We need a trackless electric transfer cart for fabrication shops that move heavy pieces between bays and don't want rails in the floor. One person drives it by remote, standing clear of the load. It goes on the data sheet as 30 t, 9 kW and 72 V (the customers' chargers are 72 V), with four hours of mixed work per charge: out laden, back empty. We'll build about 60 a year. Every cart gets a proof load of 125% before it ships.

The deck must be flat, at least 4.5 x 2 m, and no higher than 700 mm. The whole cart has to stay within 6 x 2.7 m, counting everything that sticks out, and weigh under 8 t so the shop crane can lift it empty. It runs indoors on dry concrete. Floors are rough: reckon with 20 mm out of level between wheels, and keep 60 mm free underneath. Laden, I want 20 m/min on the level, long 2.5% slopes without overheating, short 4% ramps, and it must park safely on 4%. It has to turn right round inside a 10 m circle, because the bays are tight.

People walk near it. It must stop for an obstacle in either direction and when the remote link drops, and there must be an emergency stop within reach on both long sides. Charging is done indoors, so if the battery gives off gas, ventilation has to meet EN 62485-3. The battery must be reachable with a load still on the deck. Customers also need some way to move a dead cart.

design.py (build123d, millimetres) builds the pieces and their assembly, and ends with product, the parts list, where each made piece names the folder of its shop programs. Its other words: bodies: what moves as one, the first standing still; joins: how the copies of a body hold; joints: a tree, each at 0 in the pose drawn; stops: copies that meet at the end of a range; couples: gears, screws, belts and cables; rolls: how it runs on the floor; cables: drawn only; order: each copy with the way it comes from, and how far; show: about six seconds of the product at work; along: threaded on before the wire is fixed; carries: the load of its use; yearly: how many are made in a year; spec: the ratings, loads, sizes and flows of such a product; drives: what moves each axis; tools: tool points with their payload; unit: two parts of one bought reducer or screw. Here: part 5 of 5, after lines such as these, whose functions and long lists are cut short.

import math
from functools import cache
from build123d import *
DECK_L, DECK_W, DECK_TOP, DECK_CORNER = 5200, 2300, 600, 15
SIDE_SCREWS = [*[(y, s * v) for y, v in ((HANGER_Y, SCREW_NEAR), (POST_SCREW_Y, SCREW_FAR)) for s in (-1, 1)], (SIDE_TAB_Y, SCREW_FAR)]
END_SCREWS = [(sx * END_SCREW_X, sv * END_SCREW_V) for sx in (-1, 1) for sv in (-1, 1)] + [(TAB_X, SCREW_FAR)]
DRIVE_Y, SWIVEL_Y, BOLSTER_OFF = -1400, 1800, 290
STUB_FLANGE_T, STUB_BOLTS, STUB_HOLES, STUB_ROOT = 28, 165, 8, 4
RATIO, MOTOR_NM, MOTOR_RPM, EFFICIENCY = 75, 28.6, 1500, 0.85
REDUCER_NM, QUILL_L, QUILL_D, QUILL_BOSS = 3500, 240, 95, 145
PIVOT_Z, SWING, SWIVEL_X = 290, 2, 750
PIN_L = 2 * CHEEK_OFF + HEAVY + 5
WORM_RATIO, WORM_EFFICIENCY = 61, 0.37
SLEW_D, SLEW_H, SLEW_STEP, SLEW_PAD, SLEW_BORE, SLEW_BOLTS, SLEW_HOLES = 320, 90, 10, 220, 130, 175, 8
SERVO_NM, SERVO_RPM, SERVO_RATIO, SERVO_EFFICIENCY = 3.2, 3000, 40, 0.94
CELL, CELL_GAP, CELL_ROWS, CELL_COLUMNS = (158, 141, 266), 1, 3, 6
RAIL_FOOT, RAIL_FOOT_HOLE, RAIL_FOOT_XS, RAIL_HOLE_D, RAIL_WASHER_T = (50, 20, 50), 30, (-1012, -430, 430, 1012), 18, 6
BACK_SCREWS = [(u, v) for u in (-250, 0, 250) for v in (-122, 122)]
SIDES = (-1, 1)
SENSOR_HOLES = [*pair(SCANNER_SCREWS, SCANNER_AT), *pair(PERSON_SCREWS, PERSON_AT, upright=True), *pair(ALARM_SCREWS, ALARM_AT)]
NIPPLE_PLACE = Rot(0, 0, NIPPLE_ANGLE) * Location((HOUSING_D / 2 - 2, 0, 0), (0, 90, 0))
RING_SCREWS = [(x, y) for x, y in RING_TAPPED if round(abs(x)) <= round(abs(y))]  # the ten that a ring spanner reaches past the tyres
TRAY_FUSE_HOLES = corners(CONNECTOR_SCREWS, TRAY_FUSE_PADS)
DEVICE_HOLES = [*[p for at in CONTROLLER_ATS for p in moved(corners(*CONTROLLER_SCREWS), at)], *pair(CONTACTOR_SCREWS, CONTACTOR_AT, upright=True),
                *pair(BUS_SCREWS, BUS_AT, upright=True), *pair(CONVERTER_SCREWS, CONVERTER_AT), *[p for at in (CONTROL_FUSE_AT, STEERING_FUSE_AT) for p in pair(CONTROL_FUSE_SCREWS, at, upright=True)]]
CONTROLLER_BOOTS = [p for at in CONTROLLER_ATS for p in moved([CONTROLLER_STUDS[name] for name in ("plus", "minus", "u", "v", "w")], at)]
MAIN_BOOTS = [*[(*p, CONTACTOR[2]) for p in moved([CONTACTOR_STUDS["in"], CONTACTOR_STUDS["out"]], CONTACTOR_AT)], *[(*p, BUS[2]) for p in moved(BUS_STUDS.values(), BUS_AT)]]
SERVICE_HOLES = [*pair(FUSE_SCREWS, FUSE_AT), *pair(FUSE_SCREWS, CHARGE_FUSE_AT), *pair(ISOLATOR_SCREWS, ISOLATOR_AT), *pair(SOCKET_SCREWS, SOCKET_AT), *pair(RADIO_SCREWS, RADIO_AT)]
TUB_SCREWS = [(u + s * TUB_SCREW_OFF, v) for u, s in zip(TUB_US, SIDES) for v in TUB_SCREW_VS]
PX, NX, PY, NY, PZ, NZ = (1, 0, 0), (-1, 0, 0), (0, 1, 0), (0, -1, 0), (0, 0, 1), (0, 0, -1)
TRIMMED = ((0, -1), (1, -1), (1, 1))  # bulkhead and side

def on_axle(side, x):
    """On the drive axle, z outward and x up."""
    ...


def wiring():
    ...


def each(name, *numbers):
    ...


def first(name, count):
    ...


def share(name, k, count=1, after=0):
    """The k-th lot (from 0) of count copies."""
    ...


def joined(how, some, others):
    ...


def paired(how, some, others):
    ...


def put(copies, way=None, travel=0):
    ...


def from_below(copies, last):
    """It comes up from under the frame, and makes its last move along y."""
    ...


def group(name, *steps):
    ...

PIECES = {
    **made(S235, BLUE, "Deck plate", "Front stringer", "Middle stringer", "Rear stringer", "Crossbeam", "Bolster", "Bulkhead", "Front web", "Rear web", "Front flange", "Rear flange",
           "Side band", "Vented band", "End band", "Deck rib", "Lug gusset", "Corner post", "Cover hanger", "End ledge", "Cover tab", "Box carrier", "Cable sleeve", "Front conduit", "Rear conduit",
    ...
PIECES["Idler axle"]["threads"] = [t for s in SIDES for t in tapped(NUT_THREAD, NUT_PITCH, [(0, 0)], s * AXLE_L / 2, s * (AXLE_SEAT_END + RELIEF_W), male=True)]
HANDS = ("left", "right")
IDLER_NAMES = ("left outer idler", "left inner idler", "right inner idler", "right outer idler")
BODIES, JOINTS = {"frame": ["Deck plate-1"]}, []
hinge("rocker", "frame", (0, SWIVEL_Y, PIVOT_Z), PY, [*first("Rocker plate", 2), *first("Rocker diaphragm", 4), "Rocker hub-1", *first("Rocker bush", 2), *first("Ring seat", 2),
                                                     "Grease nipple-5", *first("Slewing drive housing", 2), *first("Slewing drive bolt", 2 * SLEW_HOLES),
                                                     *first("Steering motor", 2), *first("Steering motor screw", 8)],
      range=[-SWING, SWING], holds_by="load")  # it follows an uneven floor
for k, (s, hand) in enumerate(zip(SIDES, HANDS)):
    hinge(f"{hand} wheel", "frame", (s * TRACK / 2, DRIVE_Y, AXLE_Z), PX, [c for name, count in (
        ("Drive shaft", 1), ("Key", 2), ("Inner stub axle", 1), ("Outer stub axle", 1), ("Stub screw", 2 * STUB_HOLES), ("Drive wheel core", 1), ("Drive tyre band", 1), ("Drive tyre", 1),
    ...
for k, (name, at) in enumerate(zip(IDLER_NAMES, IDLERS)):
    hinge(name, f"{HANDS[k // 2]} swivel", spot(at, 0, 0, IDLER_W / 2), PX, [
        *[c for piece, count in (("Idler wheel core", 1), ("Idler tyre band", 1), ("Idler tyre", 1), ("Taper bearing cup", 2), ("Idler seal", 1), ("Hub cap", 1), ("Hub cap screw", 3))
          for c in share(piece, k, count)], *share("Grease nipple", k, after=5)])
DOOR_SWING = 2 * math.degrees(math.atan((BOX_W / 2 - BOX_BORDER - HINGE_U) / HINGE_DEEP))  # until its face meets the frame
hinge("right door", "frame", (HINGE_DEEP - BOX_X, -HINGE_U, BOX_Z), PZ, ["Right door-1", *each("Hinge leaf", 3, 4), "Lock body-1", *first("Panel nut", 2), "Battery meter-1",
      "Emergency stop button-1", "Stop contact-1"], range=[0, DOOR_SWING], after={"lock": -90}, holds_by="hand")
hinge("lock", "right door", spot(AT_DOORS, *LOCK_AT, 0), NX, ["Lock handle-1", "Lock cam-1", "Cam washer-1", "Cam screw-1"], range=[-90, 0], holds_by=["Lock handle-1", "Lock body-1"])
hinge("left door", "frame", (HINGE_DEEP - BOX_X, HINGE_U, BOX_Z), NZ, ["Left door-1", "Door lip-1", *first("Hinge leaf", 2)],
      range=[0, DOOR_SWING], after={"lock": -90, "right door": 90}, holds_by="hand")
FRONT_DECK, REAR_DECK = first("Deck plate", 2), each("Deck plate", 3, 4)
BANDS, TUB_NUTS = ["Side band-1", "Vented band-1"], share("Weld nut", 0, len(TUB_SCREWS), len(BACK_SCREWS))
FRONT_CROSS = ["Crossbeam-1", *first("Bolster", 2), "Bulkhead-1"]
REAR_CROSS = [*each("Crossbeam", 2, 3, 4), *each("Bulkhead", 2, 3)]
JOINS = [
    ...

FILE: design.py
    *[j for k in range(4) for j in joined("press", share("Idler wheel core", k), [*share("Idler tyre band", k), *share("Taper bearing cup", k, 2), *share("Idler seal", k)])],
    *paired("rests", first("Log", 4), each("Deck plate", 1, 3, 2, 4)), *paired("rests", each("Cargo beam", 1, 1, 2, 2), first("Log", 4)),
]
CELLS, LINKS = CELL_ROWS * CELL_COLUMNS, CELL_ROWS * (CELL_COLUMNS - 1)
for k in (0, 1):
    front, rear, band, cells = FRONT_DECK[k], REAR_DECK[k], BANDS[k], share("Battery cell", k, CELLS)
    JOINS += [
        *joined("weld", [front], [band, *share("Front web", k, 2), *share("Front stringer", k, 2), *share("Middle stringer", k, 2), *share("Pad web", k, 2)]),
        *joined("weld", [rear], [band, *share("Rear web", k, 2), *share("Rear stringer", k, 2), *share("Middle stringer", k, 2)]),
        *joined("weld", [band], [*share("Lifting lug", k, 4), *share("Lug gusset", k, 8), *share("Cover hanger", k, 2), *share("Cover tab", k, 2, after=2)]),
        *joined("weld", share("Deck rib", k, 2), [rear, band]),
        *[j for n, name in enumerate(("Middle stringer", "Rear stringer")) for j in joined("weld", share("Deck rib", 2 * k + n), share(name, k, 2))],
        *[j for n, plate in enumerate((front, rear)) for j in joined("weld", [plate], [*share("Lifting lug", 2 * k + n, 2), *share("Lug gusset", 2 * k + n, 4)])],
        *joined("weld", share("Front web", k, 2), [*share("Front flange", k), *share("Cable sleeve", k)]),
        *joined("weld", share("Rear web", k, 2), [*share("Front flange", k), *share("Rear flange", k), *share("Cable sleeve", k + 2)]),
        *joined("weld", share("Battery tray", k), share("Tray end", k, 2) + share("Connector pad", k, 2, after=2)),
        *joined("weld", share("Battery rail", k), share("Rail foot", k, len(RAIL_FOOT_XS))),
        *joined("press", share("Motor controller", k), share("Controller boot", k, len(CONTROLLER_BOOTS) // 2)),
        *joined("press", share("Drive shaft", k), share("Key", k, 2)),
        # Each bearing is pressed on cold by its inner ring, with about 15 kN, up to the stub's shoulder
        *paired("press", share("Inner stub axle", k) + share("Outer stub axle", k), share("Roller bearing inner ring", k, 2)),
        *joined("rests", cells, share("Battery tray", k)),
    ]


def frame_steps():
    """Welded upside down on the deck plates. Sleeves and conduits are threaded in while the plates are only tacked."""
    stringers = [c for name in ("Front stringer", "Middle stringer", "Rear stringer") for c in first(name, 4)]
    spliced = [(f"{name} {n}", f"Front {name}-{n}", f"Rear {name}-{n}") for name, count in (("web", 4), ("flange", 2)) for n in range(1, count + 1)]
    return [
        *[group(name, put(front), put(rear, PY, 50)) for name, front, rear in spliced],
        put("Deck plate-1"), *[put(plate, NZ, 50) for plate in each("Deck plate", 2, 3, 4)],
        put(stringers, NZ, 200), put(FRONT_CROSS + REAR_CROSS, NZ, 200), *[put(f"@web {n}", NZ, 600) for n in (1, 2, 3, 4)],
        put(first("Deck rib", 4), NZ, 600), put(first("Rocker cheek", 2), NZ, 600), put(first("Cheek rib", 4), NZ, 600),
        put(each("Cable sleeve", 1, 3), NX, 1000), put(each("Cable sleeve", 2, 4), PX, 1000), put("Front conduit-1", NY, 2900), put("Rear conduit-1", PY, 2200),
        *[put(f"@flange {n}", NZ, 500) for n in (1, 2)], put(first("Stop pad", 2), NZ, 500),
        put(first("End band", 2), NZ, 600), put(BANDS, NZ, 600),
        put(first("Pad web", 4), NZ, 600), put(first("Bearing pad", 4), NZ, 400), put(first("Torque anchor", 2), NZ, 500),
        *[put(share(name, k, count), (s, 0, 0), 100) for name, count in (("Lifting lug", 4), ("Lug gusset", 8)) for k, s in enumerate(SIDES)],
        put(first("Box carrier", 3), NZ, 500), put(first("Tilt bracket", 2), NZ, 600), put(first("Sensor bracket", 2), NZ, 500),
        put(first("End ledge", 2), NZ, 500), put(first("Corner post", 4), NZ, 500), put(first("Cover tab", 6), NZ, 500), put(first("Cover hanger", 4), NZ, 500),
        *[{**put(first("Sleeve bush", 8)[k::2]), "path": [[s * 25, 0, 0], [0, 0, -500]]} for k, s in enumerate(SIDES)],
        *[from_below(share("Conduit bush", k, 2), s * 20) for k, s in enumerate(SIDES)],
        *[{**put(share("Window trim", n)), "path": [[-s * 12, 0, 12], [0, -40, 0], [0, 0, -500]]} for n, (_, s) in enumerate(TRIMMED)],
        from_below(first("Tilt sensor", 2), 50), *[from_below(share("Tilt sensor nut", k, 2), s * 70) for k, s in enumerate(SIDES)],
    ]


def rail_steps(k):
    """The front (0) or rear (1) rail is welded in a jig, painted, and shimmed to a gauge; its bolts can still be reached with the trays in."""
    t, feet = SIDES[k], len(RAIL_FOOT_XS)
    return [group(f"rail {k + 1}", put(share("Battery rail", k)), put(share("Rail foot", k, feet), PZ, 50), put(first("Tray stop", 4)[k::2], NZ, 50)),
            put(f"@rail {k + 1}", NZ, 400), {**put(share("Rail shim", k, feet)), "path": [[0, 0, 120], [0, -t * 50, 0], [0, 0, -500]]},
            from_below(share("Rail washer", k, feet), t * 20), from_below(share("Rail bolt", k, feet), t * 60)]


def drive_steps(k):
    """One drive unit is built on the bench, then lifted to its pads."""
    out, inward, hand = (SIDES[k], 0, 0), (-SIDES[k], 0, 0), HANDS[k]
    (reducer_key, stub_key), plates = share("Key", k, 2), share("Shaft end plate", k, 3)
    plate_bolts, stub_screws = [share("End plate bolt", 3 * k + n, 3) for n in range(3)], [share("Stub screw", 2 * k + n, STUB_HOLES) for n in range(2)]
    covers = [group(f"{hand} seal cover {n}", put(cover), put(seal, way, 40)) for n, (cover, seal, way) in
              enumerate(zip(share("Seal cover", k, 3), share("Drive seal", k, 3), (out, inward, out)))]
    blocks = [group(f"{hand} bearing {n}", put(share("Bearing housing", 2 * k + n)), put(f"@{hand} seal cover {n + 1}", to_wheel, 60),
                    put(share("Bearing cover bolt", 4 * k + n + 1, 4), to_wheel, 40),
                    put(share("Roller bearing inner ring", 2 * k + n) + share("Roller bearing outer ring", 2 * k + n), away, 90),
                    put(share("Grease nipple", 2 * k + n), (on_axle(SIDES[k], 0) * NIPPLE_PLACE).z_axis.direction, 30))
              for n, (to_wheel, away) in enumerate(((out, inward), (inward, out)))]
    return [
        *covers, *blocks,
        group(f"{hand} drive wheel", put(share("Drive wheel core", k)), put(share("Drive tyre band", k) + share("Drive tyre", k), out, 300)),
        group(f"{hand} gearmotor", put(share("Reducer case", k) + share("Reducer output", k) + share("Reducer input", k)),
              put(share("Motor stator", k) + share("Motor rotor", k), PY, 100), put(share("Motor screw", k, 4), PY, 400),
              put(share("Brake magnet", k) + share("Brake disc", k), PY, 80), put(share("Brake screw", k, 3), PY, 100),
              put(share("Torque arm", k), PZ, 50), put(share("Torque arm bolt", k, 4), PZ, 60)),
        group(f"{hand} driven stub", put(share("Drive shaft", k)), put(stub_key, PZ, 30), put(share("Inner stub axle", k), out, 140), put(plates[1], out, 30), put(plate_bolts[1], out, 50)),
        group(f"{hand} drive unit", put(f"@{hand} drive wheel"), put(f"@{hand} driven stub", inward, 90), put(stub_screws[0], inward, 450),
              put(share("Outer stub axle", k), out, 60), put(stub_screws[1], out, 180), put(f"@{hand} bearing 0", inward, 400), put(f"@{hand} bearing 1", out, 120),
              put(share("Shaft spacer", k), inward, 300), put(f"@{hand} seal cover 0", inward, 300), put(share("Bearing cover bolt", 4 * k, 4), inward, 300),
              put(plates[2], out, 40), put(plate_bolts[2], out, 50), put(share("Blind cover", k), out, 50), put(share("Bearing cover bolt", 4 * k + 3, 4), out, 50),
              put(reducer_key, PZ, 200), put(f"@{hand} gearmotor", inward, 260), put(plates[0], inward, 40), put(plate_bolts[0], inward, 60),
              put(share("Rubber buffer", 2 * k), PZ, 50)),
        put(f"@{hand} drive unit", NZ, 500),
        put(share("Housing washer", k, 4), NZ, 350), put(share("Housing bolt", k, 4), NZ, 400),
        put(share("Rubber buffer", 2 * k + 1), NZ, 450), put(share("Buffer sleeve", k), NZ, 500), put(share("Buffer bolt", k), NZ, 500),
    ]


def swivel_steps(k):
    """The ring screws go into the fork ahead of the wheels. Over the tyres they back right out of the ring, so the fork goes on and comes off with its wheels."""
    hand, wheels, mounted = HANDS[k], [], []
    for n, t in zip((2 * k, 2 * k + 1), SIDES):
        out, inward, cones, cups = (t, 0, 0), (-t, 0, 0), share("Taper bearing cone", n, 2), share("Taper bearing cup", n, 2)
        wheels.append(group(IDLER_NAMES[n] + " wheel", put(share("Idler wheel core", n)), put(share("Idler tyre band", n) + share("Idler tyre", n), out, 150),
                            put([cups[0], cones[0]], inward, 60), put(share("Idler seal", n), inward, 30), put([cups[1], cones[1]], out, 70)))
        mounted += [put(f"@{IDLER_NAMES[n]} wheel", out, 150), put(share("Axle locknut", n), out, 60), put(share("Hub cap", n), out, 30),
                    put(share("Hub cap screw", n, 3), out, 30), put(share("Grease nipple", n, after=5), out, 20)]
    return [*wheels,
            group(f"{hand} fork", put(share("Fork plate", k)), put(share("Fork leg", k), NZ, 50), put(share("Idler axle", k), PX, 300), put(share("Axle circlip", k), NX, 130),
                  put(share("Ring screw", k, len(RING_SCREWS)), NZ, 350), *mounted),
            group(f"{hand} steering drive", put([c for name in ("housing", "ring", "worm") for c in share(f"Slewing drive {name}", k)]),
                  put(share("Steering motor", k) + share("Steering motor shaft", k), PY, 80), put(share("Steering motor screw", k, 4), PY, 350))]


def rocker_steps():
    return [
        group("rocker beam", put("Rocker plate-1"), put(first("Rocker diaphragm", 4), PY, 50), put("Rocker hub-1", PY, 200), put("Rocker plate-2", PY, 100),
              *[put(share("Ring seat", k), (s, 0, 0), 220) for k, s in enumerate(SIDES)],
              put("Rocker bush-1", NY, 200), put("Rocker bush-2", PY, 200), put("Grease nipple-5", NZ, 100),
              *[put(f"@{hand} steering drive", NZ, 400) for hand in HANDS], put(first("Slewing drive bolt", 2 * SLEW_HOLES), NZ, 400), *[put(f"@{hand} fork", NZ, 400) for hand in HANDS]),
        put("@rocker beam", NZ, 600), from_below("Rocker pin-1", PIN_L + 10), from_below("Keeper plate-1", 40), from_below(first("Keeper bolt", 4), 50),
    ]


DEVICES = len(DEVICE_HOLES)


def electric_steps():
    devices = [*first("Motor controller", 2), "Main contactor-1", "Minus bar-1", "Converter-1", "Control fuse-1", "Steering fuse-1"]
    return [
        group("mounting panel", put("Mounting plate-1"), put(devices, NX, 100), put(first("Device screw", DEVICES), NX, 100),
              put(first("Board spacer", 4), NX, 100), put("Control board-1", NX, 100), put(first("Board screw", 4), NX, 100),
              put(first("Controller boot", len(CONTROLLER_BOOTS)) + first("Main boot", len(MAIN_BOOTS)), NX, 100), put("Heat sink-1", PX, 50), put(first("Sink screw", 4), PX, 60)),
        group("left door leaf", put("Left door-1"), put("Door lip-1", PX, 20)),
        group("box back", put("Box shell-1"), put(first("Weld nut", len(BACK_SCREWS)), NX, 20)),
        group("control box", put("Box front-1"), put(first("Door stop", 2), PX, 30), put(first("Hinge pin", 4) + first("Hinge leaf", 4), PX, 40),
              put("@left door leaf", NX, 40), put("Right door-1", NX, 40), put("@box back", PX, 50), put("Box floor-1", NZ, 30), put("Box top-1", PZ, 30),
              put("Motor cable grommet-1", NY, 60), put("Supply cable grommet-1", PY, 60),
              put(["Lock body-1", "Lock handle-1"], NX, 40), put(["Battery meter-1", "Emergency stop button-1"], NX, 50),
              put([*first("Panel nut", 2), "Stop contact-1"], PX, 350), {"put": ["Lock cam-1"], "path": [[40, 0, 0], [0, 0, -40], [300, 0, 0]]}, put("Cam washer-1", PX, 350), put("Cam screw-1", PX, 350),
              {"put": ["Safety relay-1"], "path": [[0, 0, 40], [400, 0, 0]]}, put(first("Floor screw", 2), NZ, 30),
              put("@mounting panel", PX, 120), put(first("Plate screw", len(BACK_SCREWS)), PX, 30)),
        put("@control box", NZ, 500), put(share("Washer", 1, 4), NZ, 400), put(first("Box bolt", 4), NZ, 400),
        group("service tub", put("Service shell-1"), put("Service end-1", PZ, 30), put("Service end-2", NZ, 30), put(TUB_NUTS, NX, 250), put("Service cable grommet-1", PY, 60)),
        group("service unit", put("Service panel-1"), put(["Main fuse-1", "Charge fuse-1", "Isolator-1", "Charging socket-1", "Radio receiver-1"], NX, 150),
              put(share("Device screw", 0, len(SERVICE_HOLES), DEVICES), PX, 50), put("Emergency stop button-2", PX, 50), put("Stop contact-2", NX, 150),
              put("@service tub", NX, 150), put(first("Shell screw", len(TUB_SCREWS)), PX, 50), put("Socket cap-1", PX, 30)),
        put("@service unit", NZ, 500), put(each("Washer", 9, 10), NZ, 500), put(each("Box bolt", 5, 6), NZ, 500),
        *[step for k, s in enumerate(SIDES) for step in (
            put([c for name in ("Sector scanner", "Person sensor", "Alarm") for c in share(name, k)], (0, s, 0), 150),
            from_below(share("Device screw", k, len(SENSOR_HOLES), DEVICES + len(SERVICE_HOLES)), -s * 30))],
    ]


def cover_steps():
    sides, ends = 2 * len(SIDE_SCREWS), len(END_SCREWS)
    return [step for k, s in enumerate(SIDES) for step in (
        put(share("Side cover", k, 2), (s, 0, 0), 120), put(share("Cover screw", k, sides), (s, 0, 0), 120),
        put(share("End cover", k), (0, s, 0), 60), put(share("Cover screw", k, ends, 2 * sides), (0, s, 0), 60))]


CARGO = ["Cargo deck-1", *first("Cargo beam", 2), *first("Cargo wheel", 4), *first("Cargo buffer", 4), "Cargo box-1", "Cargo button-1", "Cargo meter-1",
         *first("Cargo hose", 3), *first("Cargo switch", 2), "Cargo lead-1"]


def battery_steps(k):
    """The filled tray hangs on the crane while its rollers go into the rails."""
    out, hand = (SIDES[k], 0, 0), HANDS[k]
    rollers = [put(share("Tray roller", 2 * k + n, 2), (0, SIDES[k] * s, 0), 30) for n, s in enumerate(SIDES)]
    return [group(f"{hand} battery", put(share("Battery tray", k)), put(share("Tray end", k, 2), PZ, 300), *rollers,
                  put(share("Tray cleat", k) + share("Tray handle", k) + share("Connector pad", k) + share("Connector pad", k, 2, after=2), out, 60),
                  put(share("Battery cell", k, CELLS), PZ, 350), put(share("Cell link", k, LINKS) + share("Row link", k, 2) + share("Cable lug", k, 2), PZ, 70),
                  put(share("Pole bolt", k, 2 * CELLS), PZ, 80), put(share("Battery socket", k) + share("Battery plug", k), out, 60), put(share("Connector screw", k, 2), out, 60),
                  put(share("Tray fuse", k), out, 60), put(share("Holder screw", k, len(TRAY_FUSE_HOLES)), out, 60)),
            put(f"@{hand} battery", out, 1250), put(share("Washer", k, 2), out, 300), put(share("Tray bolt", k, 2), out, 300),
            put(share("Out-stop bolt", k, 2), NZ, 150), {"put": share("Out-stop nut", k, 2), "path": [[0, 0, 30], [SIDES[k] * 200, 0, 0]]}]


ORDER = [*frame_steps(), *rail_steps(0), *rail_steps(1), *drive_steps(0), *drive_steps(1), *swivel_steps(0), *swivel_steps(1), *rocker_steps(), *electric_steps(),
         *battery_steps(0), *battery_steps(1), *cover_steps(), put(first("Log", 4), PZ, 200), put(CARGO, PZ, 400)]
WHEEL_NM = round(MOTOR_NM * RATIO * EFFICIENCY)
STEER_RATIO = SERVO_RATIO * WORM_RATIO
STEER_NM = round(SERVO_NM * STEER_RATIO * SERVO_EFFICIENCY * WORM_EFFICIENCY, -1)  # a laden swivel scrubs with 1800 N m on dry concrete
SPIN = round(math.degrees(math.atan2(SWIVEL_Y - DRIVE_Y, SWIVEL_X)), 1)  # the swivels' angle for turning on the spot
PAYLOAD_KG = 30000

product = {
    "name": "Trackless electric transfer cart, 30 t",
    "yearly": 60,
    "pieces": PIECES,
    "bodies": BODIES,
    "joins": JOINS,
    "joints": JOINTS,
    "stops": [*[{"joint": "rocker", "at": -s * SWING, "between": ["Rocker plate-1", pad]} for s, pad in zip(SIDES, first("Stop pad", 2))],
              *[{"joint": f"{hand} door", "at": at, "between": [f"{hand.title()} door-1", stop]} for hand in HANDS for at, stop in ((0, "Door stop-1"), (DOOR_SWING, "Box front-1"))]],
    "couples": [{"follows": f"{hand} {fast}", "drive": f"{hand} {slow}", "ratio": ratio, "between": share(pinion, k) + share(wheel, k), "unit": True}
                for fast, slow, ratio, pinion, wheel in (("rotor", "wheel", RATIO, "Reducer input", "Reducer output"), ("worm", "swivel", WORM_RATIO, "Slewing drive worm", "Slewing drive ring"))
                for k, hand in enumerate(HANDS)],
    # Each controller's limit is set to 140 A, which gives the reducer's rating
    "drives": [*[{"joint": f"{hand} wheel", "by": share("Motor stator", k) + share("Motor rotor", k), "rated": WHEEL_NM, "peak": REDUCER_NM, "speed": 6 * MOTOR_RPM / RATIO, "brake": True}
                 for k, hand in enumerate(HANDS)],
               *[{"joint": f"{hand} swivel", "by": share("Steering motor", k) + share("Steering motor shaft", k), "rated": STEER_NM, "peak": 2 * STEER_NM, "speed": round(6 * SERVO_RPM / STEER_RATIO, 1)}
                 for k, hand in enumerate(HANDS)]],
    "rolls": {"along": [0, -1, 0], "wheels": [*[[f"{hand} wheel", *share("Drive tyre", k)] for k, hand in enumerate(HANDS)], *[[name, *share("Idler tyre", k)] for k, name in enumerate(IDLER_NAMES)]]},
    "tools": [{"on": "Deck plate-1", "at": [0, 0, DECK_TOP], "payload_kg": PAYLOAD_KG}],
    "carries": [{"on": first("Deck plate", 4), "newtons": round(PAYLOAD_KG * 9.81)}],
    # 72 V, insulated from the frame: 36 sealed cells in series, 256 Ah, in two trays with 350 A plugs; 145 A at full power and 280 A for seconds, on 50 mm2 leads:
    #   a fast 250 A fuse on each tray, ahead of its plug, so that no lead leaves a tray unfused; then
    #   main fuse 250 A, isolator, contactor, and 25 mm2 to each controller. The charging socket has a fuse of 63 A for its 16 mm2, and is dead with the isolator off.
    #   Each controller feeds its motor by three 16 mm2 phases, and reads its Hall sensors by a cable of their own.
    #   Behind the contactor a 40 A fuse feeds both steering motors (16 A each, 32 A for seconds) on 6 mm2; their drivers and encoders are built in.
    #   A 6.3 A fuse behind the isolator feeds the converter, the meter on the door, and both controllers' key inputs, through which they precharge the link.
    # 24 V: converter, 8 A, to the control board, fused there at 6.3 A. The board feeds the safety relay, the radio receiver, the scanners, person sensors and tilt sensors, and the steering drivers' logic;
    #   it switches the contactor's coil (0.5 A), both brakes (1.25 A each) and both alarms (0.2 A each), gives each controller its direction and speed, and steers over RS-485.
    #   It closes the contactor once both controllers are ready and the auxiliary contact shows it open, lifts the brakes only while both are ready, and drops them at standstill.
    # Stop: each of the safety relay's two channels runs through a contact of its own in both mushroom buttons, the radio receiver and both scanners, not through the processor.
    #   Its four outputs, each two force-guided contacts in series, feed the contactor, the left brake, the right brake and the controllers' interlocks.
    #   It picks up only through its feedback loop: both brakes' switches (applied) and the contactor's auxiliary contact (open). So a latched hand release or a welded contactor blocks travel.
    #   The processor reads that loop before every start too, and starts only on a key that is pressed anew.
    #   The radio's hand-held transmitter has the key and a mushroom of its own; the stop relays also open when the link is lost. The transmitter is left out
    #   Either tilt sensor, or a break in its cable, stops travel and sounds the alarms. The charging socket's pilot contact blocks travel.
    # A grey cable or a brake's cable holds all cores of its device; lugs, plugs and ties are drawn only at the battery
    "cables": wiring(),
    "order": ORDER,
    "show": [{"move": {"roll": 700}, "seconds": 1.75},
             {"move": {"left swivel": -SPIN, "right swivel": SPIN}, "seconds": 2},
             {"move": {"left swivel": 0, "right swivel": 0}, "seconds": 2},
             {"move": {"roll": 0}, "seconds": 1.75}],
    # The hours are for work that goes out laden and comes back empty; under the full load all the time they are about 3
    "spec": {"size": [None, DECK_L, None], "grams": 6800000, "volts": 72, "watts": 9000, "run_hours": 4},
}
